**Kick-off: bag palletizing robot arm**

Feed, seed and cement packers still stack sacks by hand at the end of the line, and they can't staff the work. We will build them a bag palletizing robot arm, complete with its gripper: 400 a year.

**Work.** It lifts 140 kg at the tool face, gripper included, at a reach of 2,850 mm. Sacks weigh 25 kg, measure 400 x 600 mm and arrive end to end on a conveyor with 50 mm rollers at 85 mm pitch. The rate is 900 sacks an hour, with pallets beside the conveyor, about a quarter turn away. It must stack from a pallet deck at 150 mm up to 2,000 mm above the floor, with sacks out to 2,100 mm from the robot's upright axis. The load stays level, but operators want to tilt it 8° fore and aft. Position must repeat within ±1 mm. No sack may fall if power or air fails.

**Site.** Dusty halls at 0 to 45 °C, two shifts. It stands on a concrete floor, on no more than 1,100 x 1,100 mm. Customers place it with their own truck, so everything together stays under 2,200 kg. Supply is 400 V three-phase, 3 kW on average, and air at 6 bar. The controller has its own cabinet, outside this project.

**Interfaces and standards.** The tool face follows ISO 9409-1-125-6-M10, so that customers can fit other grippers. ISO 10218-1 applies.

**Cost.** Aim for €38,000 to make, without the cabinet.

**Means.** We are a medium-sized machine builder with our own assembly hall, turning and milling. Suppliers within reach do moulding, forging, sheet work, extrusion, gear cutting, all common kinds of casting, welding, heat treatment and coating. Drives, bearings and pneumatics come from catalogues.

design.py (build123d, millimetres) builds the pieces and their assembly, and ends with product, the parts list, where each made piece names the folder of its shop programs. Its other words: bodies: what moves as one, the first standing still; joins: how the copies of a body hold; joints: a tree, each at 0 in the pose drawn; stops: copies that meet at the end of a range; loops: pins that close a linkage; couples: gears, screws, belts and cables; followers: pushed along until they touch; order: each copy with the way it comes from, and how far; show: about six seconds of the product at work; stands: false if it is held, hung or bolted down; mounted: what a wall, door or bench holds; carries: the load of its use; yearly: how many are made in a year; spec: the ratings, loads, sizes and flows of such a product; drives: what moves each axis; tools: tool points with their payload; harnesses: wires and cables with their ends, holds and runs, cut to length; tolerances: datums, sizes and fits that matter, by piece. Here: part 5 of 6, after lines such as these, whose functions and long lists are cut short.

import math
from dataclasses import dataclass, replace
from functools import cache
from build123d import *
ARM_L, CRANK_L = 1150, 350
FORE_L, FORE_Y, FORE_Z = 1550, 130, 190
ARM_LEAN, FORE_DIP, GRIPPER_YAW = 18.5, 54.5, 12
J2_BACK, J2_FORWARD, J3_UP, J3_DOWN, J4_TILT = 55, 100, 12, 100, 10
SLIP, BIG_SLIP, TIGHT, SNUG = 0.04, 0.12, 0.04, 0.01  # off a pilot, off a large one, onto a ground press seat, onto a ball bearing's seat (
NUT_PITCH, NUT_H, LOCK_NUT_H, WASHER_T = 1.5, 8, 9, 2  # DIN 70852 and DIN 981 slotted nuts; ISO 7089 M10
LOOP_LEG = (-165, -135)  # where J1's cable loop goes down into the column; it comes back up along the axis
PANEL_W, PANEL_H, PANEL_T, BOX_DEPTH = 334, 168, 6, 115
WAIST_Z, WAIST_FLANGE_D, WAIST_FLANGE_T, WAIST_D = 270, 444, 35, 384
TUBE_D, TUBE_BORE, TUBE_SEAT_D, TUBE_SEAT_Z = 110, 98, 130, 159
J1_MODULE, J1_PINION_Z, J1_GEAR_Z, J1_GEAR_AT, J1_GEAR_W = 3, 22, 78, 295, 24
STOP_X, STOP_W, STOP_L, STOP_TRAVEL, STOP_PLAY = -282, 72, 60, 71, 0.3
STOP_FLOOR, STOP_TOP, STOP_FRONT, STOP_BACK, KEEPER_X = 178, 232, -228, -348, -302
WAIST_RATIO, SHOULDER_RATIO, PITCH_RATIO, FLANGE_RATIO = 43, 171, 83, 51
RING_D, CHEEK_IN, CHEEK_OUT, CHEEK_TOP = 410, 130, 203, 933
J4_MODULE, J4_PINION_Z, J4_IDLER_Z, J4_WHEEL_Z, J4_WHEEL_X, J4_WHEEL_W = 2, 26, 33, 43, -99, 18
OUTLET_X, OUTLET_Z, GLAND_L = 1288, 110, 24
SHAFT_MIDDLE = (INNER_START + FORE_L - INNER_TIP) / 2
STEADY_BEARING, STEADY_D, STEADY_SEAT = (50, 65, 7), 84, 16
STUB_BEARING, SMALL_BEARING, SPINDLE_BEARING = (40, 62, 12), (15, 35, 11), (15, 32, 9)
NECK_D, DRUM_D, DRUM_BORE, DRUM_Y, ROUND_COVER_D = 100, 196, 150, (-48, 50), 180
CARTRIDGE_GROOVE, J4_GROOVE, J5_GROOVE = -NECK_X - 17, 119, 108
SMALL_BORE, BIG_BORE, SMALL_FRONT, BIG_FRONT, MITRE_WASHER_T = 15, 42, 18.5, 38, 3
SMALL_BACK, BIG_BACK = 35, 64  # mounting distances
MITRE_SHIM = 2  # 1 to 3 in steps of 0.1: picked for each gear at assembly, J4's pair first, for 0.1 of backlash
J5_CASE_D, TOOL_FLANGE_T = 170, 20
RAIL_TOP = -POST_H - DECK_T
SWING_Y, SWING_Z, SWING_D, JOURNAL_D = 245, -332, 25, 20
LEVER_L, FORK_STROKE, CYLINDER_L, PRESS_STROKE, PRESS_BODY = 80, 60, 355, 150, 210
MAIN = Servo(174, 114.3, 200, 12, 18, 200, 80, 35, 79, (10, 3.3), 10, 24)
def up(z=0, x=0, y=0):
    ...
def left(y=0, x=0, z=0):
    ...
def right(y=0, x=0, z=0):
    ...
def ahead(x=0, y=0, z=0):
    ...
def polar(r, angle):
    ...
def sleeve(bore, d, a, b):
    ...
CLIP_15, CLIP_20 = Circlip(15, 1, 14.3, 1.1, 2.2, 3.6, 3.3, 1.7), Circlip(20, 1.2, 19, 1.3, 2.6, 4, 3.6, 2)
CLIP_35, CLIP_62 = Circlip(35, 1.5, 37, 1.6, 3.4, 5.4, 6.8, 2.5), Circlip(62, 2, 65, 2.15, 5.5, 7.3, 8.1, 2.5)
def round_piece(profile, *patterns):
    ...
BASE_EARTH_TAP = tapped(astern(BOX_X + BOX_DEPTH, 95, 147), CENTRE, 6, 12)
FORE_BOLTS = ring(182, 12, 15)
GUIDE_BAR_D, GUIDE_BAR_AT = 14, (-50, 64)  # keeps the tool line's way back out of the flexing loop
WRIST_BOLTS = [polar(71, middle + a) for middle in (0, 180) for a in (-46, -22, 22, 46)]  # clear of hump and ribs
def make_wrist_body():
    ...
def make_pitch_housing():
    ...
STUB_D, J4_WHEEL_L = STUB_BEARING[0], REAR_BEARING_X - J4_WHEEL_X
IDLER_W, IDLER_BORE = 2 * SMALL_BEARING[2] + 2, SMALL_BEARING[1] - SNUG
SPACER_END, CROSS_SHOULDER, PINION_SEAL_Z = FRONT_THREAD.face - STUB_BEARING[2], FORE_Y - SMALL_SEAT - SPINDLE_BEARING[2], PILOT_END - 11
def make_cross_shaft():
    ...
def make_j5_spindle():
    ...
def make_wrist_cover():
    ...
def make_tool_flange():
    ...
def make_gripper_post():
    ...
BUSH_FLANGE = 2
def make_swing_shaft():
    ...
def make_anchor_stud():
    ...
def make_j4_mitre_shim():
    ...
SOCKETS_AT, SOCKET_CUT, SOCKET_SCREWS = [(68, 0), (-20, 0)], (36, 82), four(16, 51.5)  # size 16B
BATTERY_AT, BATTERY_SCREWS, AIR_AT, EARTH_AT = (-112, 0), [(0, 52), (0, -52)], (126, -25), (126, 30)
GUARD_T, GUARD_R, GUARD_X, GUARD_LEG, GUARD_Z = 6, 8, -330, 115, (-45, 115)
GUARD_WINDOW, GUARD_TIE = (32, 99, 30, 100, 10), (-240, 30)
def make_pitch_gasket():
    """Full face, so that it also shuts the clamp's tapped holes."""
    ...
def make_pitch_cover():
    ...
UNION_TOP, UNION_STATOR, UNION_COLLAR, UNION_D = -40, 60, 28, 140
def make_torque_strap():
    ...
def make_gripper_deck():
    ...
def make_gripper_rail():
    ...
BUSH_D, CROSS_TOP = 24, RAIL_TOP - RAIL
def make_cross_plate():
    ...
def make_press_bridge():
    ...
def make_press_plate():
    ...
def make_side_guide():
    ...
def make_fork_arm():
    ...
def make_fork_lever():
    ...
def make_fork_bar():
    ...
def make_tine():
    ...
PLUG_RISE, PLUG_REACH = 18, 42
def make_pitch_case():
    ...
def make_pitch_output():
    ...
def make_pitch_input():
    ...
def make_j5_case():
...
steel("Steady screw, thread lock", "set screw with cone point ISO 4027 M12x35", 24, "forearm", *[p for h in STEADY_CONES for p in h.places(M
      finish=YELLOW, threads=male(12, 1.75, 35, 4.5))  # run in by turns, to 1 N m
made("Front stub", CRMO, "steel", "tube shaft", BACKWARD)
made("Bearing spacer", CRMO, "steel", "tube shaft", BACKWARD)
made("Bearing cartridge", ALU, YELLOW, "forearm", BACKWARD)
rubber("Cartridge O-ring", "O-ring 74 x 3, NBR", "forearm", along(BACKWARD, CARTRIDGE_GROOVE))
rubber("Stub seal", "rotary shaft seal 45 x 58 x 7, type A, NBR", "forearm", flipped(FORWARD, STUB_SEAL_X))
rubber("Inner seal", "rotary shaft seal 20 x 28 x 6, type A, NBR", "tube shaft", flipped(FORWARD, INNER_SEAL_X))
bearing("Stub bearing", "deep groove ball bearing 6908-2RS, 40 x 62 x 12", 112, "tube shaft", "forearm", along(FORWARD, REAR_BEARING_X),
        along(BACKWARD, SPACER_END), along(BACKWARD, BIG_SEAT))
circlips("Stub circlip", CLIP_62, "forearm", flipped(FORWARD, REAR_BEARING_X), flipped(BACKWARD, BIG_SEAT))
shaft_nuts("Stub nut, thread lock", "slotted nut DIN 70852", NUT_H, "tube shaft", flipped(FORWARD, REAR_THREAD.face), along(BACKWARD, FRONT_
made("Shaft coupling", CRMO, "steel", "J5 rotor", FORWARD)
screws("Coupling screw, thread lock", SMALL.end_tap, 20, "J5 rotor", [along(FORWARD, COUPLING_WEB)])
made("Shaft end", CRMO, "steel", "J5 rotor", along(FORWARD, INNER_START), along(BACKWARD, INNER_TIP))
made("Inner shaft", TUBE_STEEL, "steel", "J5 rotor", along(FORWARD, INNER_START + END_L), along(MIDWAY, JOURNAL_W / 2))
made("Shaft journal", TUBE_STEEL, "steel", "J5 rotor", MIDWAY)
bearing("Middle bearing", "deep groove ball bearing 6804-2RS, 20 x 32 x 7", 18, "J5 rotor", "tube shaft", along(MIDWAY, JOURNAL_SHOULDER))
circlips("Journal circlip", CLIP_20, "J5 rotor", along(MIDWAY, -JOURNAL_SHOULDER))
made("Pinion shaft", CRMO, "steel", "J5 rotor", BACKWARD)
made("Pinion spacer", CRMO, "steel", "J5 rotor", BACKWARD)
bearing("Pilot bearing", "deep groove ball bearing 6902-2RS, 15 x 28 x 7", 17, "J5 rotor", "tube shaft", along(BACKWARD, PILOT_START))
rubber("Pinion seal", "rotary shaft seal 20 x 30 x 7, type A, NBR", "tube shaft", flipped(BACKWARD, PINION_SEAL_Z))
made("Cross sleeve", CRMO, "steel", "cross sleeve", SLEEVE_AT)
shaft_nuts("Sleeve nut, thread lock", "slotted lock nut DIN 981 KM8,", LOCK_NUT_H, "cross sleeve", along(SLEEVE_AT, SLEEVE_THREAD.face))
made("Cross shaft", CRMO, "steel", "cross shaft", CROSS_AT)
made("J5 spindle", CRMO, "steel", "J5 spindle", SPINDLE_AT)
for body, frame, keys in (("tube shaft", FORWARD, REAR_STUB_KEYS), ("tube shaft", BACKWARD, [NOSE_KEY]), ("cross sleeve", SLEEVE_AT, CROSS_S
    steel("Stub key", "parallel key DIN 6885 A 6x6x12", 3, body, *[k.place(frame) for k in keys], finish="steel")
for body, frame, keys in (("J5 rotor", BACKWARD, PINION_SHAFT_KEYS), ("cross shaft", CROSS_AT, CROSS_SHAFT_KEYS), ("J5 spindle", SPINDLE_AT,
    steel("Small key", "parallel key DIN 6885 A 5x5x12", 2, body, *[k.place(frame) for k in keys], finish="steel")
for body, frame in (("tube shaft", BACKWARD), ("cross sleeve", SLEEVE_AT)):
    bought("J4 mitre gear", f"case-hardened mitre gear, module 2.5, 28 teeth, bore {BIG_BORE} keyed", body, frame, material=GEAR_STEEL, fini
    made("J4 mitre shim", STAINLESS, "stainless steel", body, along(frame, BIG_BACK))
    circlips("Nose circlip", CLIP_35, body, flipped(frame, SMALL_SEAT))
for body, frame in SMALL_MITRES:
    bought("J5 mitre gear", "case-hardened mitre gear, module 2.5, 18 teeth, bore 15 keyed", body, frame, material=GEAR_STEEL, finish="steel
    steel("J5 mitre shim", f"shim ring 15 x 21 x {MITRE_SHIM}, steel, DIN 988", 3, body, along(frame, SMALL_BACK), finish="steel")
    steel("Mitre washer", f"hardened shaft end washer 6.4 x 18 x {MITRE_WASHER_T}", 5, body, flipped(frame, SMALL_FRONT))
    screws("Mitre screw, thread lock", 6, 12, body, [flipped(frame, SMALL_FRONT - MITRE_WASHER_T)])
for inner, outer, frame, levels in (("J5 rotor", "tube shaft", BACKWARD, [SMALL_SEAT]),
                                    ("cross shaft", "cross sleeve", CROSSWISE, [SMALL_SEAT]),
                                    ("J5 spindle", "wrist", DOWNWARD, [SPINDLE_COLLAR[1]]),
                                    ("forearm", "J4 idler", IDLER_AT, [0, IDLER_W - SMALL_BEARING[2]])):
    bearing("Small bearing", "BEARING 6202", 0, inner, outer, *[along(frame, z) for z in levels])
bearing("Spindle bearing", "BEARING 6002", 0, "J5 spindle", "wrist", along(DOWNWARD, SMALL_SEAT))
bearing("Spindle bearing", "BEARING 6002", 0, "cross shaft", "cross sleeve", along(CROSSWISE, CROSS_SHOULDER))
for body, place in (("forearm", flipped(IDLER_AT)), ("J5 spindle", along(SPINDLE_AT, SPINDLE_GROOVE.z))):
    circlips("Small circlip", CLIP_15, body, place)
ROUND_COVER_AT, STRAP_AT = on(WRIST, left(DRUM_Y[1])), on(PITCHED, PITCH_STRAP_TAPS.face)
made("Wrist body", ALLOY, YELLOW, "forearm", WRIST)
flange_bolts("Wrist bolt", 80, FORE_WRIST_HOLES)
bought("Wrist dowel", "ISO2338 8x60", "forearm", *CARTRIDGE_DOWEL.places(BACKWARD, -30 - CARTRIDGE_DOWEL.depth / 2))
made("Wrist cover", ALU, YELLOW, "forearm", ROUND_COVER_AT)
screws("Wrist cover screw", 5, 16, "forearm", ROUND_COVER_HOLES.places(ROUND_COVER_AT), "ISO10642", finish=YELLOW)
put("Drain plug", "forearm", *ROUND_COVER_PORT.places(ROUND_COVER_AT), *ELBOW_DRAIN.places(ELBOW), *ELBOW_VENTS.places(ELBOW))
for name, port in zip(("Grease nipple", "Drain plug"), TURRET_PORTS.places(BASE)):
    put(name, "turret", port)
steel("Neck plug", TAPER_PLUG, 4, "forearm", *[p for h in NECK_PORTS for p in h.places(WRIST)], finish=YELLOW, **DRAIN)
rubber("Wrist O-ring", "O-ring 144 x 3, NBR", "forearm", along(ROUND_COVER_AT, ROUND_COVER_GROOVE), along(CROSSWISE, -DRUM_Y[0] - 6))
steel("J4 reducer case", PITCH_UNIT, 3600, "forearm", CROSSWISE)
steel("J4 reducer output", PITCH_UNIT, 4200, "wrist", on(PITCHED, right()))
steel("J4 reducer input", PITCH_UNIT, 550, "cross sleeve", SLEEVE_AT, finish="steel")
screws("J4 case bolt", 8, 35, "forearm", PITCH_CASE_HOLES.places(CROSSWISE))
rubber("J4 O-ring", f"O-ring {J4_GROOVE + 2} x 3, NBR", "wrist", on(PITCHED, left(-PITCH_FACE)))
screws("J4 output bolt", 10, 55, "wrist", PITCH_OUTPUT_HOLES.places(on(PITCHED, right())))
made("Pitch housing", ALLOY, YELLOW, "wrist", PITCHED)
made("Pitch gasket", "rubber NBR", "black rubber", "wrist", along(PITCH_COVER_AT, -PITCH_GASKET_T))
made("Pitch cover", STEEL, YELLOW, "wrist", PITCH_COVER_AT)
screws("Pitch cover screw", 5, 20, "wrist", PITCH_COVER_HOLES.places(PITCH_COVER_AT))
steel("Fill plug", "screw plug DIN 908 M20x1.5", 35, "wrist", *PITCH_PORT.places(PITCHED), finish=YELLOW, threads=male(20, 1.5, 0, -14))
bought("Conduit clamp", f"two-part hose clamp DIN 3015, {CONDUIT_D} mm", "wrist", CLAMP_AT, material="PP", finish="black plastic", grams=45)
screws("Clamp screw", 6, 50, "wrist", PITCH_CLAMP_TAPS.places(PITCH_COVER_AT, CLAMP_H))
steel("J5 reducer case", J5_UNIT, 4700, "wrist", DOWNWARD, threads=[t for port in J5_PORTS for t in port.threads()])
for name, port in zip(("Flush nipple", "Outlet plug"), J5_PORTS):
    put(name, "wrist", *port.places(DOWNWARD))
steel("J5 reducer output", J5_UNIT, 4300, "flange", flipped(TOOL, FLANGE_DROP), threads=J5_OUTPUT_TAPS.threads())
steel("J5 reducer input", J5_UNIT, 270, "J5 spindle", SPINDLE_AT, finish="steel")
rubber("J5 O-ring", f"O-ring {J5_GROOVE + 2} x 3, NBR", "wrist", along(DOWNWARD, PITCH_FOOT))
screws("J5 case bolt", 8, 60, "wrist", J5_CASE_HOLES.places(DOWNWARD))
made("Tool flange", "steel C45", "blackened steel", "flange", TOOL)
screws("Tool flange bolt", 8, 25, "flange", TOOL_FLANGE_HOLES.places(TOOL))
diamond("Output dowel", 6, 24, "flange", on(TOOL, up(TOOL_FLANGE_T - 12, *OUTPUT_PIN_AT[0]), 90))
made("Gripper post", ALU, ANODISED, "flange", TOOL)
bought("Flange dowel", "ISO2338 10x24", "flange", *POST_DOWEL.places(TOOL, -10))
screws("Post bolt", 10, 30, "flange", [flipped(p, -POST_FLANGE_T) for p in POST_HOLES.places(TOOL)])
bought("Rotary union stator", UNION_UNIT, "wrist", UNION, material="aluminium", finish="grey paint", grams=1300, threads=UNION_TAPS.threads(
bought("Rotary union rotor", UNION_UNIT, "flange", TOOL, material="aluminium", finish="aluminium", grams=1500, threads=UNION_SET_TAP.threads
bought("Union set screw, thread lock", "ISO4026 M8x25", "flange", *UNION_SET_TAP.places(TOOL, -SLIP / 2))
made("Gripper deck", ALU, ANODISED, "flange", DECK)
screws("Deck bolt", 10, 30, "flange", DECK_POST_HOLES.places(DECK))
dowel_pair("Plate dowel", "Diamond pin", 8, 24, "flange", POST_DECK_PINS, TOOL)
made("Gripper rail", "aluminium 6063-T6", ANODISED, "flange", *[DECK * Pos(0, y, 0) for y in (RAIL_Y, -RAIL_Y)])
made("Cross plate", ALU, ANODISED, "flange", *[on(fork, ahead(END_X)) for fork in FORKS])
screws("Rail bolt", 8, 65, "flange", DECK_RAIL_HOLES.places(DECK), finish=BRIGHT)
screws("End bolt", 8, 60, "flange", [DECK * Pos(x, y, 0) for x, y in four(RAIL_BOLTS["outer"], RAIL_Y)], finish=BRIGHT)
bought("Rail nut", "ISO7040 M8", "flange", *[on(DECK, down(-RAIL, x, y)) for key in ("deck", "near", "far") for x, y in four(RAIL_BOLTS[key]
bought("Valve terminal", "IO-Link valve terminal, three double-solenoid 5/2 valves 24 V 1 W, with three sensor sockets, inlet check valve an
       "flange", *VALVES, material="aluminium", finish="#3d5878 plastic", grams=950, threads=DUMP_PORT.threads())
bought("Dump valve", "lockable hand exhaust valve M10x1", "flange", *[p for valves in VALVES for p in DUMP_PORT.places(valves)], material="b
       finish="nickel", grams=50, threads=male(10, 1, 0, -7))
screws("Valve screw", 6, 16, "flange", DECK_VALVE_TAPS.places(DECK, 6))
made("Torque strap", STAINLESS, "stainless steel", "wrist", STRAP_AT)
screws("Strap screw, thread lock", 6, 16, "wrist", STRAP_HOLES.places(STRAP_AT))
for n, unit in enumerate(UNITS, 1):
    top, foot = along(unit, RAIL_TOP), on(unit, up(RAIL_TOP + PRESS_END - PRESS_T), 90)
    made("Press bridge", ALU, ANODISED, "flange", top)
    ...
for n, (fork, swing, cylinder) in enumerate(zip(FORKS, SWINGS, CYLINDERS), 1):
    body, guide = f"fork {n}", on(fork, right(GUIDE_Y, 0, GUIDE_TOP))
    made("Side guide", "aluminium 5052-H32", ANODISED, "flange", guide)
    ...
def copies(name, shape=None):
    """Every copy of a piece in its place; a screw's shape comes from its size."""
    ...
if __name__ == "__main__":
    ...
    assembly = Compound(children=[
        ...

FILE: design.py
        *copies("Sleeve nut, thread lock", slotted_nut(STUB_D, 58, 50, LOCK_NUT_H, (6, 2.5))),  # Sleeve nut, thread lock
        *copies("Cross shaft", make_cross_shaft()),  # Cross shaft
        *copies("J5 spindle", make_j5_spindle()),  # J5 spindle
        *copies("Stub key", parallel_key(6, 12)),  # Stub key
        *copies("Small key", parallel_key(5, 12)),  # Small key
        *copies("J4 mitre gear", make_big_mitre()),  # J4 mitre gear
        *copies("J4 mitre shim", make_j4_mitre_shim()),  # J4 mitre shim
        *copies("Nose circlip", circlip(CLIP_35)),  # Nose circlip
        *copies("J5 mitre gear", make_small_mitre()),  # J5 mitre gear
        *copies("J5 mitre shim", round_piece(sleeve(SMALL_BORE + 0.1, 21, 0, MITRE_SHIM))),  # J5 mitre shim
        *copies("Mitre washer", round_piece(sleeve(6.4, 18, 0, MITRE_WASHER_T))),  # Mitre washer
        *copies("Mitre screw, thread lock"),  # Mitre screw, thread lock
        *copies("Small bearing inner ring", bearing_ring(SMALL_BEARING, False)),  # Small bearing inner ring
        *copies("Small bearing outer ring", bearing_ring(SMALL_BEARING, True)),  # Small bearing outer ring
        *copies("Spindle bearing inner ring", bearing_ring(SPINDLE_BEARING, False)),  # Spindle bearing inner ring
        *copies("Spindle bearing outer ring", bearing_ring(SPINDLE_BEARING, True)),  # Spindle bearing outer ring
        *copies("Small circlip", circlip(CLIP_15)),  # Small circlip
        *copies("Wrist body", make_wrist_body()),  # Wrist body
        *copies("Wrist bolt"),  # Wrist bolt
        *copies("Wrist dowel", dowel(8, 60)),  # Wrist dowel
        *copies("Wrist cover", make_wrist_cover()),  # Wrist cover
        *copies("Wrist cover screw"),  # Wrist cover screw
        *copies("Neck plug", make_neck_plug()),  # Neck plug
        *copies("Wrist O-ring", radial_o_ring(DRUM_BORE)),  # Wrist O-ring
        *copies("J4 reducer case", make_pitch_case()),  # J4 reducer case
        *copies("J4 reducer output", make_pitch_output()),  # J4 reducer output
        *copies("J4 reducer input", make_pitch_input()),  # J4 reducer input
        *copies("J4 case bolt"),  # J4 case bolt
        *copies("J4 O-ring", face_o_ring(J4_GROOVE)),  # J4 O-ring
        *copies("J4 output bolt"),  # J4 output bolt
        *copies("Pitch housing", make_pitch_housing()),  # Pitch housing
        *copies("Pitch gasket", make_pitch_gasket()),  # Pitch gasket
        *copies("Pitch cover", make_pitch_cover()),  # Pitch cover
        *copies("Pitch cover screw"),  # Pitch cover screw
        *copies("Fill plug", screw_plug(20, 14)),  # Fill plug
        *copies("Conduit clamp", make_conduit_clamp()),  # Conduit clamp
        *copies("Clamp screw"),  # Clamp screw
        *copies("J5 reducer case", make_j5_case()),  # J5 reducer case
        *copies("J5 reducer output", make_j5_output()),  # J5 reducer output
        *copies("J5 reducer input", make_j5_input()),  # J5 reducer input
        *copies("J5 O-ring", face_o_ring(J5_GROOVE)),  # J5 O-ring
        *copies("J5 case bolt"),  # J5 case bolt
        *copies("Tool flange", make_tool_flange()),  # Tool flange
        *copies("Tool flange bolt"),  # Tool flange bolt
        *copies("Output dowel", diamond_pin(6, 24)),  # Output dowel
        *copies("Gripper post", make_gripper_post()),  # Gripper post
        *copies("Flange dowel", dowel(10, 24)),  # Flange dowel
        *copies("Post bolt"),  # Post bolt
        *copies("Rotary union stator", make_union_stator()),  # Rotary union stator
        *copies("Rotary union rotor", make_union_rotor()),  # Rotary union rotor
        *copies("Union set screw, thread lock", make_set_screw()),  # Union set screw, thread lock
        *copies("Gripper deck", make_gripper_deck()),  # Gripper deck
        *copies("Deck bolt"),  # Deck bolt
        *copies("Gripper rail", make_gripper_rail()),  # Gripper rail
        *copies("Cross plate", make_cross_plate()),  # Cross plate
        *copies("Rail bolt"),  # Rail bolt
        *copies("End bolt"),  # End bolt
        *copies("Rail nut", lock_nut(8, 13, 6.8, 9.2)),  # Rail nut
        *copies("Valve terminal", make_valve_terminal()),  # Valve terminal
        *copies("Dump valve", make_dump_valve()),  # Dump valve
        *copies("Valve screw"),  # Valve screw
        *copies("Torque strap", make_torque_strap()),  # Torque strap
        *copies("Strap screw, thread lock"),  # Strap screw, thread lock
        *copies("Press bridge", make_press_bridge()),  # Press bridge
        *copies("Bridge bolt"),  # Bridge bolt
        *copies("Press body screw"),  # Press body screw
        *copies("Press cylinder body", make_press_body()),  # Press cylinder body
        *copies("Press cylinder yoke", make_press_yoke()),  # Press cylinder yoke
        *copies("Press sensor", make_press_sensor()),  # Press sensor
        *copies("Press plate", make_press_plate()),  # Press plate
        *copies("Press plate screw, thread lock"),  # Press plate screw, thread lock
        *copies("Side guide", make_side_guide()),  # Side guide
        *copies("Guide screw, thread lock"),  # Guide screw, thread lock

        *copies("Swing bush", round_piece([(JOURNAL_D, -BUSH_FLANGE), (28, -BUSH_FLANGE), (28, 0), (BUSH_D + SLIP, 0), (BUSH_D + SLIP, 14), (JOURNAL_D, 14)])),  # Swing bush
        *copies("Swing shaft", make_swing_shaft()),  # Swing shaft
        *copies("Fork lever", make_fork_lever()),  # Fork lever
        *copies("Fork arm", make_fork_arm()),  # Fork arm
        *copies("Fork bar", make_fork_bar()),  # Fork bar
        *copies("Tine", make_tine()),  # Tine
        *copies("Fork cylinder barrel", make_fork_barrel()),  # Fork cylinder barrel
        *copies("Fork cylinder rod", make_fork_rod()),  # Fork cylinder rod
        *copies("Fork sensor", make_fork_sensor()),  # Fork sensor
        *copies("Anchor stud", make_anchor_stud()),  # Anchor stud
        *copies("Anchor washer", round_piece(sleeve(8.4, 31, 0, 4))),  # Anchor washer
        *copies("Anchor screw, thread lock"),  # Anchor screw, thread lock
        *copies("Clevis screw", make_clevis_screw()),  # Clevis screw
        *copies("Clevis washer", round_piece(sleeve(13, 24, 0, 2.5))),  # Clevis washer
        *copies("Clevis nut", lock_nut(12, 18, 10.8, 14.4)),  # Clevis nut
    ])

# ================================================================ bodies, joints and drives
BODIES = {"base": []}
for name, places in PLACES.items():
    for k, (body, _) in enumerate(places, 1):
        BODIES.setdefault(body, []).append(f"{name}-{k}")


def hinge(name, fixed, moves, frame, span=None, **more):
    return {"name": name, "type": "hinge", "on": fixed, "moves": moves, "at": point(frame), "axis": way(frame), **({"range": span} if span else {}), **more}


def slide(name, fixed, moves, frame, span):
    return {**hinge(name, fixed, moves, frame, span), "type": "slide"}


# Each range is the axis's whole travel. The controller also keeps lower arm and forearm 28 to 141 degrees apart, which gives
# the reach of 2,850, and the flange within 10 degrees of plumb; a range here can't depend on another joint
# Past each end of the ranges of J1, J2 and J3, and of the angle between the arms, a buffer catches an axis that is jogged there or sinks on a released brake.
JOINTS = [
    hinge("J1", "base", "turret", along(BASE, WAIST_Z - WAIST_FLANGE_T), [-180, 180]),
    hinge("J2", "turret", "lower arm", on(SHOULDER, left(-CHEEK_IN)), [-J2_BACK - ARM_LEAN, J2_FORWARD - ARM_LEAN],
          after={"J3": FORE_DIP - (J2_FORWARD - J2_BACK) / 2}),
    hinge("J3", "turret", "crank", on(SHOULDER, right(CHEEK_IN)), [FORE_DIP - J3_DOWN, FORE_DIP + J3_UP], after={"J2": (J3_DOWN - J3_UP) / 2 - ARM_LEAN}),
    hinge("elbow", "lower arm", "forearm", on(ELBOW, left())),
    hinge("link foot", "crank", "rear link", on(LINK, left())),
    hinge("J4", "forearm", "wrist", on(WRIST, left(-BIG_BACK)), [FORE_DIP - J3_DOWN - J4_TILT, FORE_DIP + J3_UP + J4_TILT]),
    hinge("J5", "wrist", "flange", along(TOOL, 2 * TOOL_FLANGE_T), [-360, 360]),
    slide("stop slide", "base", "stop slide", on(BASE, left(0, STOP_X, STOP_FLOOR + STOP_W / 2)), [-STOP_TRAVEL, STOP_TRAVEL]),
    hinge("centre gear", "turret", "centre gear", CENTRE_GEAR_AT),
    hinge("tube shaft", "forearm", "tube shaft", along(BACKWARD, SPACER_END)),
    hinge("J4 idler", "forearm", "J4 idler", flipped(IDLER_AT, IDLER_W / 2)),
    hinge("cross sleeve", "forearm", "cross sleeve", along(CROSSWISE, BIG_BACK)),
    hinge("cross shaft", "forearm", "cross shaft", along(CROSSWISE, BIG_BACK)),
    hinge("J5 spindle", "wrist", "J5 spindle", along(DOWNWARD, BIG_BACK)),
    *[hinge(f"{joint} rotor", body, f"{joint} rotor", place) for joint, (_, body, place) in MOTORS.items()],
    *[slide(f"press {n}", "flange", f"press {n}", along(unit, RAIL_TOP - PRESS_BODY), [0, PRESS_STROKE]) for n, unit in enumerate(UNITS, 1)],
]
LOOPS = [{"between": ["rear link", "forearm"], "at": point(LINK, 0, 0, ARM_L), "axis": way(LINK, 0, 1, 0)}]
STOPS = [{"joint": f"press {n}", "at": at, "between": [f"Press cylinder yoke-{n}", f"Press cylinder body-{n}"]} for n in (1, 2) for at in (0, PRESS_STROKE)]
STOPS += [{"joint": "stop slide", "at": at, "between": ["Stop slide-1", f"Large buffer-{n}"]} for n, at in ((5, -STOP_TRAVEL), (6, STOP_TRAVEL))]
FOLLOWERS = [{"joint": "stop slide", "between": ["Stop slide-1", "Stop dog-1"], "pushed": True}]
for n, (swing, cylinder) in enumerate(zip(SWINGS, CYLINDERS), 1):
    JOINTS += [hinge(f"barrel {n}", "flange", f"barrel {n}", on(cylinder, ahead())),
               slide(f"fork cylinder {n}", f"barrel {n}", f"rod {n}", along(cylinder, CYLINDER_L / 2), [-FORK_STROKE, 0]),
               hinge(f"fork {n}", "flange", f"fork {n}", on(swing, ahead()))]
    LOOPS.append({"between": [f"rod {n}", f"fork {n}"], "at": point(cylinder, 0, 0, CYLINDER_L), "axis": way(cylinder, 1, 0, 0)})
    STOPS += [{"joint": f"fork cylinder {n}", "at": at, "between": [f"Fork cylinder rod-{n}", f"Fork cylinder barrel-{n}"]} for at in (-FORK_STROKE, 0)]


def couple(follows, drive, ratio, follower, driver, **more):
    return {"follows": follows, "drive": drive, "ratio": ratio, "between": [follower, driver], **more}


COUPLES = [
    couple("centre gear", "J1", WAIST_RATIO, "J1 reducer input-1", "J1 reducer carrier-1", unit=True),
    couple("J1 rotor", "centre gear", -J1_GEAR_Z / J1_PINION_Z, "J1 pinion-1", "Centre gear-1"),
    couple("J2 rotor", "J2", -SHOULDER_RATIO, "Shoulder reducer input-1", "Shoulder reducer carrier-1", unit=True),
    couple("J3 rotor", "J3", -SHOULDER_RATIO, "Shoulder reducer input-2", "Shoulder reducer carrier-2", unit=True),
    couple("cross sleeve", "J4", PITCH_RATIO, "J4 reducer input-1", "J4 reducer output-1", unit=True),
    couple("tube shaft", "cross sleeve", -1, "J4 mitre gear-1", "J4 mitre gear-2"),
    couple("J4 idler", "tube shaft", -J4_WHEEL_Z / J4_IDLER_Z, "J4 idler-1", "J4 wheel-1"),
    couple("J4 rotor", "J4 idler", -J4_IDLER_Z / J4_PINION_Z, "J4 pinion-1", "J4 idler-1"),
    couple("J5 spindle", "J5", FLANGE_RATIO, "J5 reducer input-1", "J5 reducer output-1", unit=True),
    # The cross shaft turns by the spindle's angle minus that of J4, as in a differential; a couple has one driver
    couple("cross shaft", "J5 spindle", 1, "J5 mitre gear-3", "J5 mitre gear-4"),
    couple("J5 rotor", "cross shaft", -1, "J5 mitre gear-1", "J5 mitre gear-2"),
]


def servo_drive(joint, size, n, rated, peak, speed, **more):
    return {"joint": joint, "by": [f"{size} motor stator-{n}", f"{size} motor rotor-{n}"], "rated": rated, "peak": peak, "speed": speed, "brake": True, **more}


DRIVES = [
    servo_drive("J1", "Main", 1, 3400, 8000, 140), servo_drive("J2", "Main", 2, 4400, 11000, 115), servo_drive("J3", "Main", 3, 4400, 11000, 135),
    servo_drive("J4", "Wrist", 1, 780, 1900, 135), servo_drive("J5", "Wrist", 2, 325, 900, 420, **{"with": "J4"}),
    *[{"joint": f"fork cylinder {n}", "by": [f"Fork cylinder barrel-{n}", f"Fork cylinder rod-{n}"], "rated": 1300, "peak": 1870, "speed": 120}
      for n in (1, 2, 3, 4)],
    *[{"joint": f"press {n}", "by": [f"Press cylinder body-{n}", f"Press cylinder yoke-{n}"], "rated": 340, "peak": 483, "speed": 300} for n in (1, 2)],
]


# ================================================================ joins
def named(name, *numbers):
    return [f"{name}-{k}" for k in numbers or range(1, len(PLACES[name]) + 1)]


def share(name, n, of):
    """The numbers of the copies that belong to the n-th of like groups."""
    count = len(PLACES[name]) // of
    return range((n - 1) * count + 1, n * count + 1)


def joined(how, firsts, seconds):
    return [[a, b, how] for a in firsts for b in seconds]


STRETCHED = [("J1 O-ring-1", "J1 reducer case-1"), ("Tube O-ring-1", "Cable tube-1"), *zip(named("Shoulder O-ring"), named("Shoulder reducer case")),
             ("Wrist O-ring-1", "Wrist cover-1"), ("Wrist O-ring-2", "J4 reducer case-1"), ("Cartridge O-ring-1", "Bearing cartridge-1")]
JOINS = [
    *joined("weld", named("Pedestal shell"), ["Pedestal foot-1", "Pedestal top-1"]), ["Pedestal shell-1", "Pedestal shell-2", "weld"],  # MAG
    *joined("weld", named("Pedestal gusset"), ["Pedestal foot-1"]),
    *[[f"Pedestal gusset-{k}", f"Pedestal shell-{1 if place.position.X > 0 else 2}", "weld"] for k, (_, place) in enumerate(PLACES["Pedestal gusset"], 1)],
    ["Hub journal-1", "Lower arm-1", "press"], ["Hub bearing inner ring-1", "Hub journal-1", "press"], ["Steady bearing inner ring-1", "Tube coupler-1", "press"],
    *[[ring, spigot, "press"] for ring, spigot in STRETCHED],  # O-rings are stretched into their grooves
    ["Link pin-1", "Crank-1", "press"], *joined("press", ["Link pin-2", "Idler pin-1"], ["Elbow housing-1"]),
    *[[f"{pivot} bearing inner ring-{k}", f"{pivot} pin-{n}", "press"] for pivot in ("Elbow", "Link") for n in (1, 2) for k in (2 * n - 1, 2 * n)],
    *joined("press", named("Small bearing outer ring", 4, 5), ["J4 idler-1"]),
    # Dowels (m6 in H7), keys (in P9 seats) and lip seals are drawn at their nominal sizes, without the oversize
    *joined("press", ["Base dowel-1", "Base diamond pin-1"], ["Pedestal top-1"]),
    *joined("press", [*named("Plate dowel", 1, 2), "Diamond pin-1", "Stub seal-1"], ["Elbow housing-1"]),
    *joined("press", ["Flange dowel-1", "Plate dowel-3", "Diamond pin-2"], ["Gripper post-1"]),
    ["Wrist dowel-1", "Bearing cartridge-1", "press"], ["Output dowel-1", "Tool flange-1", "press"], ["Inner seal-1", "Rear stub-1", "press"],
    ["Pinion seal-1", "Front stub-1", "press"],
    ["Tube seal-1", "Turret-1", "press"], *joined("press", named("Elbow seal"), ["Lower arm-1"]), *joined("press", named("Link seal"), ["Rear link-1"]),
    # laser-welded flush
    *joined("weld", ["Tube shaft-1", "Front tube-1"], ["Tube coupler-1"]), ["Rear stub-1", "Tube shaft-1", "weld"], ["Spline sleeve-1", "Front tube-1", "weld"],
    *joined("weld", named("Inner shaft"), ["Shaft journal-1"]), *[[f"Shaft end-{n}", f"Inner shaft-{n}", "weld"] for n in (1, 2)],
    *[[*pair, "clamp"] for pair in (*zip(named("Fork sensor"), named("Fork cylinder barrel")), *zip(named("Press sensor"), named("Press cylinder body")))],
    ["Shaft guard-1", "Elbow housing-1", "glue"], ["Front guard-1", "Steady ring-1", "glue"],  # retaining compound
]
for n in (1, 2, 3, 4):
    bars = named("Fork bar", *share("Fork bar", n, 4))
    JOINS += joined("weld", [f"Fork lever-{n}", f"Fork arm-{n}"], [f"Swing shaft-{n}", *bars]) + joined("weld", named("Tine", *share("Tine", n, 4)), bars)  # TIG
    JOINS += joined("press", named("Swing bush", *share("Swing bush", n, 4)), [f"Cross plate-{n}"])

# ================================================================ order of assembly
TOP, UNDER, SIDE = (0, 0, 1), (0, 0, -1), (0, 1, 0)


def fit(name, *numbers, side=TOP, travel=60):
    """Steps that bring copies in, each from that side of its own frame."""
    ways = {}
    for k in numbers or range(1, len(PLACES[name]) + 1):
        ways.setdefault(tuple(way(PLACES[name][k - 1][1], *side)), []).append(f"{name}-{k}")
    return [{"put": names, "from": list(towards), "travel": max(travel, SCREWS[name][2] + 5 if name in SCREWS else 0)} for towards, names in ways.items()]


def drive_in(name, *numbers):
    return fit(name, *numbers, travel=0)


def fit_from(name, outward, *numbers, travel=0, then=()):
    """Steps for copies that come in sideways first; outward gives that way for a copy's position."""
    steps = []
    for k in numbers or range(1, len(PLACES[name]) + 1):
        place = PLACES[name][k - 1][1]
        lift = travel or SCREWS[name][2] + 1
        steps.append({"put": [f"{name}-{k}"], "path": [[lift * v for v in way(place)], list(outward(place.position)), *then]})
    return steps


def off_axis(frame, reach):
    """The way straight out from a frame's x axis."""
    axis = Vector(way(frame, 1, 0, 0))
    return lambda p: axis.cross((p - frame.position).cross(axis)).normalized() * reach


def off_plane(frame, normal, reach):
    """The way straight out from a plane through a frame's origin."""
    normal = Vector(way(frame, *normal))
    return lambda p: normal * math.copysign(reach, normal.dot(p - frame.position))


def first(*names):
    return [{"put": list(names)}]


def bring(names, frame, side=TOP, travel=150):
    return [{"put": names, "from": way(frame, *side), "travel": travel}]


def group(name, steps, frame, side=TOP, travel=150):
    return [{"group": name, "steps": steps}, *bring([f"@{name}"], frame, side, travel)]


def rings(name, n, frame, side=TOP, travel=80):
    return bring([f"{name} bearing inner ring-{n}", f"{name} bearing outer ring-{n}"], frame, side, travel)


def motor(size, n, *more):
    return first(*[f"{size} motor {part}-{n}" for part in ("stator", "rotor", "brake", "encoder", "cap")], *more) + fit(f"{size} motor O-ring", n,
            side=UNDER, travel=90)


def pinion(joint):
    return fit(f"{joint} pinion", side=UNDER, travel=90) + fit(f"{joint} end washer", travel=80) + fit(f"{joint} end screw, thread lock", travel=90)


def shoulder_reducer(n, joint):
    reducer = [*first(f"Shoulder reducer case-{n}", f"Shoulder reducer carrier-{n}"), *fit("Outlet plug", n), *fit("Shoulder O-ring", n),
               *fit("Inner hub O-ring", n, side=UNDER), *fit("Outer hub O-ring", n, side=UNDER)]
    return group(f"{joint} reducer", reducer, SHOULDERS[joint][1], travel=200) + drive_in("Case screw", *share("Case screw", n, 2))


def shoulder_drive(n, joint):
    drive = motor("Main", n + 1) + fit("Shoulder reducer input", n, side=UNDER, travel=90) + drive_in("Input gear bolt", n)
    return [
        *drive_in("Hub bolt", *share("Hub bolt", n, 2)), *fit("Shoulder cover", n), *drive_in("Ring bolt", *share("Ring bolt", n, 2)),
        *fit("Grease nipple", n), *fit("Drain plug", n),
        *group(f"{joint} motor", drive, SHOULDERS[joint][1]), *drive_in("Main motor bolt", *share("Main motor bolt", n + 1, 3)),
    ]


def clamped(name, n):
    """A cable clamp goes on with its casting; its upper half is lifted when the harness is laid."""
    return fit(name, n, travel=15) + drive_in(f"{name} screw", 2 * n - 1, 2 * n)


def link_pivot(n, pin):
    steps = [*first(f"Link pin-{n}"), *rings("Link", 2 * n - 1, pin), *rings("Link", 2 * n, pin), *fit("Link circlip", n)]
    return [*group(f"link pin {n}", steps, pin, travel=75), *drive_in("Link pin bolt, thread lock", n),
            *fit("Link shim", n, travel=20), *fit("Link cap", n, travel=20), *drive_in("Link cap screw", *share("Link cap screw", n, 2))]


def mitre_seat(n):
    return fit("J5 mitre shim", n, side=UNDER, travel=30) + [{"put": [f"Small key-{n}"], "path": [[4 * v for v in way(PLACES["Small key"][n - 1][1])],
                                                                                               [-30 * v for v in way(SMALL_MITRES[n - 1][1])]]}]


def mitre(n, travel=30):
    return fit("J5 mitre gear", n, side=UNDER, travel=travel) + fit("Mitre washer", n, travel=travel) + fit("Mitre screw, thread lock", n, travel=travel)


def fork(n):
    return [*first(f"Swing shaft-{n}"), *fit("Fork lever", n, travel=80), *fit("Fork arm", n, side=UNDER, travel=80),
            *fit("Fork bar", *share("Fork bar", n, 4), side=SIDE), *fit("Tine", *share("Tine", n, 4), side=SIDE),
            *bring([f"Fork cylinder barrel-{n}", f"Fork cylinder rod-{n}"], TOOL, travel=80), *fit("Clevis screw", n), *fit("Clevis washer", n),
            *fit("Clevis nut", n), *fit("Fork sensor", n, side=UNDER, travel=125)]


def anchor_screw(k):
    return fit("Anchor washer", k, travel=20) + drive_in("Anchor screw, thread lock", k)


def fork_pair(a, b):
    end = lambda n: first(f"Cross plate-{n}") + fit("Swing bush", *share("Swing bush", n, 4), side=UNDER) + fit("Anchor stud", n) + anchor_screw(2 * n - 1)
    steps = end(a) + group(f"fork {a}", fork(a), FORKS[a - 1], (-1, 0, 0), 60) + group(f"fork {b}", fork(b), FORKS[a - 1], (-1, 0, 0),
            60) + group(f"end {b}", end(b), FORKS[b - 1], (1, 0, 0), 80)
    steps += anchor_screw(2 * a) + anchor_screw(2 * b)
    for n in (a, b):
        inward, below = (Vector(way(FORKS[n - 1], *side)) for side in ((0, -1, 0), UNDER))
        steps.append({"put": [f"Side guide-{n}"], "path": [list(200 * inward), list(360 * below)]})
        steps += fit_from("Guide screw, thread lock", off_plane(TOOL, TOP, 400), *share("Guide screw, thread lock", n, 4), travel=60)
    return steps


BASE_STEPS = [
    *first("Base-1"), *fit("Cable tube"), *drive_in("Tube screw"), *fit("Tube O-ring", travel=160), *clamped("J1 clamp", 1),
    *fit_from("Large buffer", off_plane(BASE, TOP, 100), 5, 6, travel=20), *fit("Stop slide"), *fit("Stop keeper"), *drive_in("Keeper screw"),
]
WAIST_STEPS = [
    *first("Turret-1"), *fit("Tube seal", travel=100), *fit("Stop buffer", travel=30), *fit("Large buffer", 1, 2, 3, 4, travel=30),
    *fit("Grease nipple", 4), *fit("Drain plug", 7), *clamped("Lead clamp", 1), *clamped("Lead clamp", 2),
    {"group": "clamp bracket", "steps": first("Clamp bracket-1") + clamped("J1 clamp", 2)},
    {"put": ["@clamp bracket"], "path": [[20 * v for v in way(BASE)], [50 * v for v in way(BASE, *polar(1, 125), 0)], [400 * v for v in way(BASE)]]},
    *drive_in("Bracket screw"),
    *group("J1 reducer", first("J1 reducer case-1", "J1 reducer carrier-1",
                               "J1 reducer input-1") + fit("Outlet plug", 3) + fit("J1 O-ring") + fit("Centre gear") + drive_in("Centre gear screw, thread lock"),
           BASE, UNDER),
    *drive_in("J1 case bolt"), *fit("Drip plate", travel=20), *fit("Stop dog"), *drive_in("Stop dog bolt"),
    *group("base", BASE_STEPS, BASE, UNDER, 220),
    *drive_in("J1 carrier bolt"),
]
ARM_STEPS = [
    *first("Lower arm-1"), *fit("Hub journal", side=UNDER, travel=190), *rings("Hub", 1, HUB, travel=120), *fit("Hub circlip", travel=90),
    *fit("Large buffer", 7, 8), *clamped("Arm clamp", 1), *clamped("Arm clamp", 2), *bring(["Crank-1"], HUB),
]
PANEL_STEPS = first("Connector plate-1") + fit("Air inlet") + fit("Power socket") + fit("Signal socket") + fit("Battery box") + drive_in("Socket screw") + fit("Earth stud", 1)
INNER_SHAFT_STEPS = [
    *first("Shaft journal-1"), *fit("Inner shaft", 1, side=UNDER), *fit("Inner shaft", 2), *fit("Shaft end", side=UNDER),
    *rings("Middle", 1, MIDWAY, travel=800), *fit("Journal circlip", travel=800),
]
LONG_SHAFT_STEPS = [
    *first("Tube coupler-1"), *fit("Tube shaft", side=UNDER), *fit("Front tube"), *fit("Rear stub", side=UNDER), *fit("Spline sleeve"),
    *group("inner shaft", INNER_SHAFT_STEPS, FORWARD, travel=1550), *fit("Inner seal", travel=80),
]
IDLER_STEPS = first("J4 idler-1") + rings("Small", 4, IDLER_AT, UNDER) + rings("Small", 5, IDLER_AT)
FORE_WASHERS = len(FORE_BOLTS)

FOREARM_STEPS = [
    *first("Elbow housing-1"), *fit("Plate dowel", 1, 2), *fit("Diamond pin", 1), *fit("Grease nipple", 3), *fit("Drain plug", 4, 5, 6, travel=150),
    *clamped("Arm clamp", 3),
    *fit("Idler pin", side=UNDER, travel=100), *fit("Stub seal", travel=100), *rings("Stub", 1, FORWARD, UNDER, 100), *fit("Stub circlip", 1, travel=100),
    *group("long shafts", LONG_SHAFT_STEPS, FORWARD, travel=220),
    *fit_from("Stub key", off_plane(FORE, (1, 0, 0), 80), 1, travel=5), *fit("J4 wheel", side=UNDER, travel=80), *fit("Stub nut, thread lock", 1),
    *group("idler", IDLER_STEPS, IDLER_AT, UNDER, 80), *fit("Small circlip", 1),
    *fit("Motor plate"), *drive_in("Motor plate screw"),
    *group("J4 motor", motor("Wrist", 1) + pinion("J4"), MOTOR_PLATE_AT),
    *group("J5 motor", motor("Wrist", 2) + fit("Shaft coupling") + fit("Coupling screw, thread lock"), MOTOR_PLATE_AT), *drive_in("Wrist motor bolt"),
    *fit("Shaft guard", travel=1500), *rings("Steady", 1, FORWARD, travel=800), *fit("Steady ring", travel=800), *fit("Front guard", travel=800),
    *fit("Pilot ring", travel=1400), *bring(["Forearm-1"], FORWARD, travel=1400),
    *fit_from("Flange washer", off_axis(FORE, 50), *range(1, FORE_WASHERS + 1), travel=10), *fit_from("Forearm bolt", off_axis(FORE, 50)),
    *fit("Steady screw, thread lock"), *fit("Conduit gland"),
]
CROSS_STEPS = [
    *first("Cross sleeve-1"), *fit("Stub key", 3), *fit("J4 mitre gear", 2, travel=80), *fit("J4 mitre shim", 2), *fit("Stub key", 4),
    *bring(["J4 reducer case-1", "J4 reducer output-1", "J4 reducer input-1"], CROSSWISE), *fit("Sleeve nut, thread lock"),
    *group("cross shaft", first("Cross shaft-1") + rings("Small", 2, CROSSWISE, UNDER) + mitre_seat(2), CROSSWISE, UNDER), *fit("Nose circlip", 2),
    *mitre(2), *rings("Spindle", 2, CROSSWISE), *mitre_seat(3), *fit("Wrist O-ring", 2, side=UNDER), *fit("J4 O-ring", side=UNDER),
]
PINION_STEPS = first("Pinion shaft-1") + rings("Pilot", 1, BACKWARD, UNDER, 100) + fit("Pinion spacer", side=UNDER, travel=100)
CARTRIDGE_STEPS = [
    *first("Bearing cartridge-1"), *fit("Cartridge O-ring", side=UNDER, travel=140), *fit("Wrist dowel"), *rings("Stub", 3, BACKWARD, UNDER),
    *fit("Stub circlip", 2),
    *group("front stub", first("Front stub-1") + fit("Stub key", 2) + fit("J4 mitre gear", 1, travel=280) + fit("J4 mitre shim", 1, travel=250),
           BACKWARD, UNDER, 260),
    *fit("Bearing spacer", travel=230), *rings("Stub", 2, BACKWARD), *fit("Stub nut, thread lock", 2),
    *group("pinion shaft", PINION_STEPS, BACKWARD, UNDER), *fit("Pinion seal", travel=90), *rings("Small", 1, BACKWARD, UNDER),
    *fit("Nose circlip", 1), *mitre_seat(1), *mitre(1),
]
SPINDLE_STEPS = [
    *first("J5 spindle-1"), *rings("Spindle", 1, DOWNWARD, UNDER), *mitre_seat(4), *rings("Small", 3, DOWNWARD), *fit("Small circlip", 2),
    *fit("Small key", 5),
]
WRIST_STEPS = [
    *first("Wrist body-1"), *fit("Neck plug"), *group("J4 reducer", CROSS_STEPS, CROSSWISE), *drive_in("J4 case bolt"),
    *bring(["Pitch housing-1"], CROSSWISE), *fit("J4 output bolt", travel=160),
    *mitre(3, 100), *bring(["J5 mitre gear-4"], CROSSWISE), *group("J5 spindle", SPINDLE_STEPS, DOWNWARD),
    *fit("Mitre washer", 4, travel=110), *fit("Mitre screw, thread lock", 4, travel=110), *fit("Fill plug"),
    *group("J5 reducer", first("J5 reducer case-1", "J5 reducer output-1", "J5 reducer input-1") + fit("J5 O-ring", side=UNDER), DOWNWARD),
    *fit("Flush nipple", 5), *fit("Outlet plug", 4),
    *drive_in("J5 case bolt"), *group("tool flange", first("Tool flange-1") + fit("Output dowel"), TOOL, UNDER, 60), *drive_in("Tool flange bolt"),
    *group("cartridge", CARTRIDGE_STEPS, BACKWARD, travel=220),
    *group("wrist cover", first("Wrist cover-1") + fit("Wrist O-ring", 1, side=UNDER) + fit("Drain plug", 3), ROUND_COVER_AT), *drive_in("Wrist cover screw"),
    *fit("Pitch gasket"), *fit("Pitch cover"), *drive_in("Pitch cover screw"), *fit("Conduit clamp"), *drive_in("Clamp screw"),
]
PRESS_STEPS = [*[step for n in (1, 2) for step in group(f"press {n}", first(f"Press cylinder body-{n}", f"Press cylinder yoke-{n}")
                                                        + fit("Press sensor", n, travel=PRESS_BODY), TOOL, UNDER, 60)], *drive_in("Press body screw")]
GRIPPER_STEPS = [
    *first("Gripper deck-1"), *fit("Gripper rail", side=UNDER), *drive_in("Rail bolt", 1, 2, 3, 4), *fit("Press bridge"), *drive_in("Bridge bolt"),
    *fit("Rail nut", travel=25), *PRESS_STEPS,
    *[step for n in (1, 2) for step in group(f"fork pair {n}", fork_pair(2 * n - 1, 2 * n), TOOL, UNDER, 450)], *drive_in("Rail bolt", 5, 6, 7, 8),
    *drive_in("End bolt"),
    *bring(["Press plate-1"], TOOL, (1, 0, 0), 450), *bring(["Press plate-2"], TOOL, (-1, 0, 0), 450), *fit("Press plate screw, thread lock", travel=220),
    *fit("Valve terminal"), *drive_in("Valve screw"), *fit("Dump valve", travel=15),
]
ORDER = [
    *first("Pedestal foot-1"), *fit("Pedestal shell", 1), *fit("Pedestal shell", 2, side=(0, -1, 0)), *fit("Pedestal gusset", side=(1, 1, 0)),
    *fit("Pedestal top"), *fit("Base dowel"), *fit("Base diamond pin"),
    *group("waist", WAIST_STEPS, BASE), *fit_from("Base washer", off_plane(BASE, SIDE, 400), travel=10), *fit_from("Base bolt", off_plane(BASE, SIDE, 400)),
    *group("J1 motor", motor("Main", 1, "Encoder hood-1") + pinion("J1"), BASE, travel=650),
    *fit("Main motor bolt", 1, 2, 3, 4, travel=550),
    *shoulder_reducer(1, "J2"), {"group": "lower arm and crank", "steps": ARM_STEPS},
    {"put": ["@lower arm and crank"], "path": [[6.5 * v for v in way(HUB)], [450 * v for v in way(ARM)]]},
    *shoulder_drive(1, "J2"), *shoulder_reducer(2, "J3"), *shoulder_drive(2, "J3"),
    *group("forearm", FOREARM_STEPS, ARM, travel=250), *fit("Elbow pin", travel=80), *drive_in("Elbow pin bolt"), *fit("Elbow seal"),
    *[step for k in range(4) for step in rings("Elbow", k + 1, ELBOW_PINS[k // 2])], *fit("Elbow shim", travel=12), *fit("Elbow cap", travel=12),
    *drive_in("Elbow cap screw"),
    *group("rear link", first("Rear link-1") + fit("Link seal", side=UNDER), LINK, (-1, 0, 0)),
    *link_pivot(1, LINK_PINS["crank"]), *link_pivot(2, LINK_PINS["forearm"]), *fit("Flush nipple", 1, 2, 3, 4, travel=20),
    *fit("Cable guard", travel=120), *drive_in("Guard screw"),
    *group("wrist", WRIST_STEPS, FORWARD, travel=200),
    *fit_from("Flange washer", off_axis(FORE, 250), *range(FORE_WASHERS + 1, FORE_WASHERS + len(WRIST_BOLTS) + 1), travel=40),
    *fit_from("Wrist bolt", off_axis(FORE, 250)),
    *fit("Power plug", travel=15), *fit("Encoder plug", 1, 4, 5, travel=15), *fit_from("Encoder plug", off_plane(BASE, SIDE, 200), 2, 3, travel=60),
    *group("post", first("Gripper post-1") + fit("Flange dowel") + fit("Plate dowel", 3) + fit("Diamond pin", 2), TOOL, UNDER), *drive_in("Post bolt"),
    *bring(["Rotary union stator-1", "Rotary union rotor-1"], TOOL, UNDER), *fit("Union set screw, thread lock"), *fit("Torque strap"),
    *drive_in("Strap screw, thread lock"),
    *group("gripper", GRIPPER_STEPS, TOOL, UNDER), *drive_in("Deck bolt"),
    *fit("Panel gasket"), *fit("Earth stud", 2, travel=150), *group("connector plate", PANEL_STEPS, PANEL), *drive_in("Panel screw"),
]


# ================================================================ one cycle: set two sacks down, fetch the next two
def pose(j1, j2, j3, j5, seconds):
    return {"move": {"J1": j1, "J2": j2, "J3": j3, "J4": j3, "J5": j5}, "seconds": seconds}


def grip(shut):
    return {"move": {**{f"fork cylinder {n}": 0 if shut else -FORK_STROKE for n in (1, 2, 3, 4)},
                     **{f"press {n}": 0 if shut else PRESS_STROKE for n in (1, 2)}}, "seconds": 0.6}


SHOW = [pose(0, 8, -7, 0, 0.5), grip(False), pose(0, -12, 14, 0, 0.6), pose(95, 12, 12, -102, 1.2), pose(95, 50, -12, -102, 0.8), grip(True),
        pose(95, 5, 22, -102, 0.8), pose(0, -18, 45, 0, 1.2), pose(0, 0, 0, 0, 0.8)]

# ================================================================ wiring
# The controller stands in its own cabinet; the arm's harness ends at the two sockets of the connector plate.
# Rail       source                       rating                 feeds
# motors     five-axis servo amplifier    400 V, 18 A and 4.8 A  J1 to J3 (48 A peak) and J4, J5 (13 A peak), by the motor cables
# brakes     brake relay, stop board      24 V, 5.2 A            five spring brakes, by a pair in each motor cable
# encoders   amplifier's encoder inputs   5 V, 0.75 A            five absolute encoders, by the encoder cables
# backup     four D cells, 0.5 A fuse     6 V, under 1 mA        the encoders' turn counters, also with the cabinet unplugged
# tool       IO-Link master, 2 A fuse     24 V, 0.3 A            two valve terminals and their six sensors, by the tool cable and the slip rings
# valves     stop board, 2 A fuse         24 V, 0.3 A            the twelve solenoids, likewise
# air        shop supply                  6 bar                  the two valve terminals, through the rotary union
# The stop buttons and gate switches open the amplifier's two contactors, the brake relay and the valves' rail: all brakes close, and no valve shifts.
# Each screen is clamped in its plug's shell, and its drain wire goes to the earthed bar of the panel's socket.
def hold(frame, at, heading, **how):
    return {**how, "at": point(frame, *at), "along": way(frame, *heading)}


def end(copy, by, frame, at, out, **more):
    return {"on": copy, "by": by, "at": point(frame, *at), "out": way(frame, *out), **more}


def cable(kind, d, start, finish, cores, first_pin=1):
    return {"kind": kind, "d": d, "from": start, "to": finish,
            "cores": [[net, str(first_pin + k), str(k + 1), colour, amps] for k, (net, colour, amps) in enumerate(cores)]}


def hose(d, start, finish):
    return {"kind": f"PU hose {d}x{d - 2}", "d": d, "from": start, "to": finish}


CORES = 7  # of a motor or encoder cable, with its drain wire


def motor_cables(n, joint, servo):
    mm2, d, amps, brake = (4, 13, 18, 1.2) if servo is MAIN else (1, 8.6, 4.8, 0.8)
    power = [*[(f"{joint} {phase}", colour, amps) for phase, colour in zip("UVW", ("brown", "black", "grey"))], ("PE", "green-yellow", 0),
             (f"{joint} brake+", "white 0.5 mm2", brake), (f"{joint} brake-", "blue 0.5 mm2", brake), ("screen", "clear 0.5 mm2", 0)]
    signal = [("screen", "clear", 0), ("+5V", "red", 0.15), ("0V", "black", 0.15), (f"{joint} data+", "green", 0.02), (f"{joint} data-", "yellow", 0.02),
              ("+6V", "pink", 0.001), ("0V", "grey", 0.001)]
    return [cable(f"{CORES}x{mm2} screened robot cable", d, "power", f"{joint} power", power, CORES * (n - 1) + 1),
            cable(f"{CORES}x0.25 screened twisted-pair robot cable", 6.1, "signal", f"{joint} encoder", signal, CORES * (n - 1) + 1)]


# in the pin order of an IO-Link port of class B
TOOL_SUPPLY, VALVE_RETURN = [("+24V", "brown", 0.3), ("valves +24V", "white", 0.3), ("tool 0V", "blue", 0.3)], ("valves 0V", "grey", 0.3)
TOOL_LINKS = [("link 1", "black", 0.02), ("link 2", "pink", 0.02)]
SPARE_PIN = CORES * len(MOTORS) + 1
SOCKET_BACK, UNION_PORT = PANEL_T - 14, (-82, UNION_TOP - UNION_STATOR / 2)
ARM_ENDS = {
    **{name: end("Connector plate-1", "heavy-duty", PANEL, (*at, SOCKET_BACK), UNDER, drawn=f"{name.capitalize()} socket-1", amps=amps, keyed="coding pins")
       for name, amps, at in zip(("power", "signal"), (40, 10), SOCKETS_AT)},
    "battery": end("Battery box-1", "lead", PANEL, (*BATTERY_AT, PANEL_T - 8), UNDER),
    "earth": end("Earth stud-1", "ring M6", PANEL, (*EARTH_AT, 0), (-1, 0, 0), row=way(PANEL, *UNDER)),
    "base earth": end("Earth stud-2", "ring M6", on(BASE, BASE_EARTH_TAP.face), (0, 0, 0), (-1, 0, 0), row=way(PANEL)),
    "air": end("Air inlet-1", "fitting", PANEL, (*AIR_AT, PANEL_T - 16), UNDER),
    **{f"{joint} {name}": end(f"{'Main' if n < 4 else 'Wrist'} motor cap-{(n - 1) % 3 + 1}", by, plug, (PLUG_REACH, 0, PLUG_RISE), (1, 0, 0),
                              drawn=f"{name.capitalize()} plug-{n}", keyed="lead length and label")
       for n, joint in enumerate(MOTORS, 1) for name, by, plug in zip(("power", "encoder"), ("M23 8", "M17 8"), PLUGS[joint])},
    "tool": end("Rotary union stator-1", "M12 8", UNION, (UNION_PORT[0], 0, UNION_PORT[1] - 10), (-1, 0, 0), fitted_in_place=True),
    "tool air": end("Rotary union stator-1", "fitting", UNION, (UNION_PORT[0], 0, UNION_PORT[1] + 12), (-1, 0, 0)),
}


def led(frame, *spots):
    return [point(frame, *spot) for spot in spots]


def sleeved(*via):
    return {"via": list(via), "cover": "braid"}


LOOP_DROP, LOOP_R = 900, 130
LOOP_OUT = Vector(*polar(LOOP_R, 225))  # toward a corner of the column
ARM_HOLDS = {
    **{name: hold(place, (0, 0, clamp.height / 2), (1, 0, 0), by=f"{piece}-{PLACES[piece].index((body, place)) + 1}")
       for name, (piece, clamp, body, place) in CLAMPS.items()},
    "guard": hold(GUARD_AT, (*GUARD_TIE, -10), (-1, 0, 0), tie="Cable guard-1"),
    "gland": hold(FORE, (OUTLET_X + GLAND_L / 2, 0, OUTLET_Z), (1, 0, 0), by="Conduit gland-1"),
    "wrist": hold(CLAMP_AT, (0, 0, CLAMP_H / 2 + 3), (1, 0, 0), by="Conduit clamp-1"),
}
ARM_RUNS = [
    sleeved("power", 257, "base"), sleeved("signal", 270, *led(BASE, (-250, 52, 85)), "base"), ["air", 277, "base"], ["battery", 120, "signal"], ["earth", 75, "power"],
    ["base earth", 165, "power"],
    # The loop hangs free in the column, and 1.3 m of it rise along J1's axis and take up the twist.
    sleeved("base", 2750, *led(BASE, (-180, -90, 70), (*LOOP_LEG, -40), 1.8 * LOOP_OUT - (0, 0, LOOP_DROP / 2), 2 * LOOP_OUT - (0, 0, LOOP_DROP),
                            LOOP_OUT - (0, 0, LOOP_DROP + LOOP_R), (0, 0, -LOOP_DROP), (0, 0, -LOOP_DROP / 2), (0, 0, TUBE_SEAT_Z)), "turret"),
    *[["turret", length, *led(BASE, (-60, 20, 505), (-190, 0, 510), (-230, y, 570)), f"J1 {name}"]
      for name, y, length in (("power", -110, 465), ("encoder", -80, 475))],
    *[["turret", 232, *led(BASE, (40, side * 3, 480), (100, side * 40, 482)), f"{joint} window"] for joint, side in (("J2", -1), ("J3", 1))],
    *[[f"{name[:2]} window", length, *led(BASE, (x, side * 220, 480), (220, side * 340, 590)), name]
      for name, side, x, length in (("J2 power", -1, 122, 495), ("J2 encoder", -1, 106, 460), ("J3 power", 1, 122, 415), ("J3 encoder", 1, 106, 460))],
    sleeved("turret", 750, *led(BASE, (50, -8, 500), (200, -6, 610), (320, -6, 710)), "arm foot"),  # passes under the hub journal
    sleeved("arm foot", 730, *led(ARM, (95, -4, 550)), "arm head"),
    sleeved("arm head", 335, *led(ARM, (50, -6, 1090)), "elbow"), sleeved("elbow", 175, "guard"),
    *[["guard", length, *led(ELBOW, (GUARD_X, y / 5 - 52, 55), (-385, y / 2 - 30, 130), (-390, y - 10, 235)), name]
      for name, y, length in (("J4 power", 11, 415), ("J4 encoder", -21, 385), ("J5 power", 146, 465), ("J5 encoder", 114, 450))],
    ["elbow", 1760, *led(ELBOW, (-185, 10, 35), (-170, 20, 76), (GUIDE_BAR_AT[0], 12, GUIDE_BAR_AT[1] + 17)),
     *led(FORE, (0, -110, -100), (15, -78, -62), (25, -52, -22), (80, -46, 10), (250, -15, 46), (SHAFT_MIDDLE, 0, STEADY_D / 2 + 12), (1050, 0, 43), (1200, 0, 90)), "gland"],
    {"via": ["gland", 750, *led(PITCHED, (120, -60, 170), (260, -170, 70), (130, -215, 12)), "wrist"], "cover": "conduit 17"},
    *[["wrist", length, *led(PITCHED, (-115, -208, -20), (-175, -170, -150), (-165, -FORE_Y, -255)), name]
      for name, length in (("tool", 465), ("tool air", 495))],
]

ARM_HARNESS = {
    "name": "Arm", "after": "Panel gasket-1", "ends": ARM_ENDS, "holds": ARM_HOLDS, "runs": ARM_RUNS,
    "wires": [*[[net, f"battery.{2 * n - k}", f"signal.{CORES * n - k}", f"AWG26 {colour}", 0.001] for n in range(1, 6)
                for k, net, colour in ((1, "+6V", "red"), (0, "0V", "black"))],
              ["PE", f"power.{SPARE_PIN}", "earth.1", "4 mm2 green-yellow"], ["PE", f"power.{SPARE_PIN + 1}", "base earth.1", "4 mm2 green-yellow"]],
    "cables": [*[c for n, (joint, (servo, _, _)) in enumerate(MOTORS.items(), 1) for c in motor_cables(n, joint, servo)],
               cable("6x0.34 robot cable", 6.8, "signal", "tool", [*TOOL_SUPPLY, VALVE_RETURN, *TOOL_LINKS], SPARE_PIN), hose(8, "air", "tool air")],
}


def line(name, start, finish, length, spots, what):
    return {"name": name, "ends": {"a": start, "b": finish}, "runs": [["a", length, *spots, "b"]], "cables": [what]}


def gripper_lines(n, half, valves, unit):
    terminal = lambda by, at, out, **more: end(f"Valve terminal-{n}", by, valves, at, out, **more)
    rotor = lambda by, bearing: end("Rotary union rotor-1", by, half, (*polar(UNION_D / 2, bearing), UNION_FOOT + UNION_COLLAR / 2), (*polar(1, bearing), 0))
    barrel = lambda k, port: end(f"Fork cylinder barrel-{k}", "fitting", CYLINDERS[k - 1], (-PORT_REACH, 0, CYLINDER_PORTS[port]), (-1, 0, 0))
    press = lambda port: end(f"Press cylinder body-{n}", "fitting", unit, (0, 38, RAIL_TOP + PRESS_PORTS[port]), SIDE)
    outlets = [(f"Fork {2 * n} open", barrel(2 * n, 1), 190, [(215, -62, -185), (227, -80, -238)]),
               (f"Fork {2 * n} shut", barrel(2 * n, 0), 210, [(215, -28, -190), (227, 15, -240)]),
               (f"Fork {2 * n - 1} shut", barrel(2 * n - 1, 0), 362, [(327, -12, -135), (375, -25, -190), (367, -42, -240)]),
               (f"Fork {2 * n - 1} open", barrel(2 * n - 1, 1), 372, [(327, 30, -135), (375, 60, -190), (367, 82, -240)]),
               (f"Press {n} down", press(0), 235, [(213, 48, -188), (242, 75, -235), (282, 78, -247)]),
               (f"Press {n} up", press(1), 338, [(210, 70, -200), (237, 85, -320), (282, 80, -370)])]
    fork_sensor = lambda k: end(f"Fork sensor-{k}", "lead", CYLINDERS[k - 1], (-SENSOR_W / 2, -43, 124), (-1, 0, 0))
    sensors = [(f"Fork {2 * n}", fork_sensor(2 * n), 215, [(212, -44, -208), (225, -44, -170), (222, -44, -138)]),
               (f"Press {n}", end(f"Press sensor-{n}", "lead", unit, (-20 - SENSOR_W / 2, -30, RAIL_TOP - 30), (-1, 0, 0)), 180,
                [(232, -8, -200), (221, 0, -168), (222, 0, -138)]),
               (f"Fork {2 * n - 1}", fork_sensor(2 * n - 1), 332, [(417, 44, -200), (407, 44, -155), (352, 44, -118)])]
    cores = lambda name: [("+24V", "brown", 0.03), (f"{name} out", "white", 0.01), ("tool 0V", "blue", 0.03), (f"{name} in", "black", 0.01)]
    return [line(f"Valves {n} air", rotor("fitting", 70), terminal("fitting", (-27, 72, 16), SIDE), 155, led(half, (65, 125, -130)), hose(8, "a", "b")),
            line(f"Valves {n} lead", rotor("lead", 95), terminal("M12 5", (27, 72, 16), SIDE, keyed="lead length"), 265,
                 led(half, (30, 150, -118), (115, 165, -138)), cable("5x0.34 cable", 5.4, "a", "b", [*TOOL_SUPPLY, TOOL_LINKS[n - 1], VALVE_RETURN])),
            *[line(name, terminal("fitting", (38, (k - 2.5) * VALVE_PITCH, 14), (1, 0, 0)), port, length, led(half, *spots), hose(6, "a", "b"))
              for k, (name, port, length, spots) in enumerate(outlets)],
            *[line(f"{name} sensor", sensor, terminal("M8 4", (34, (k - 1) * 2 * VALVE_PITCH, 45), (1, 0, 0), keyed="lead length and label"), length,
                   led(half, *spots), cable("4x0.14 robot cable", 3.9, "a", "b", cores(name))) for k, (name, sensor, length, spots) in enumerate(sensors)]]


HARNESSES = [ARM_HARNESS, *[h for n, frames in enumerate(zip(HALVES, VALVES, UNITS), 1) for h in gripper_lines(n, *frames)]]


def bore(face, position=0.15, deep=4, size="H7", ra=1.6):
    return {"at": list(face.offset(-deep).origin), "size": size, "position": position, "ra": ra}


def bores(*levels):
    """A turned piece's bearing seats."""
    return [bore(up(z), 0.04, 0) for z in levels]


def reamed(holes):
    return [bore(Plane(place), 0.05) for place in holes.places()]


def journal(d, z, under, ra=0.8):
    """A seat on a shaft, which is drawn at its upper limit."""
    return {"at": [0, d / 2, z], "size": [-under, 0], "position": 0.04, "ra": ra}
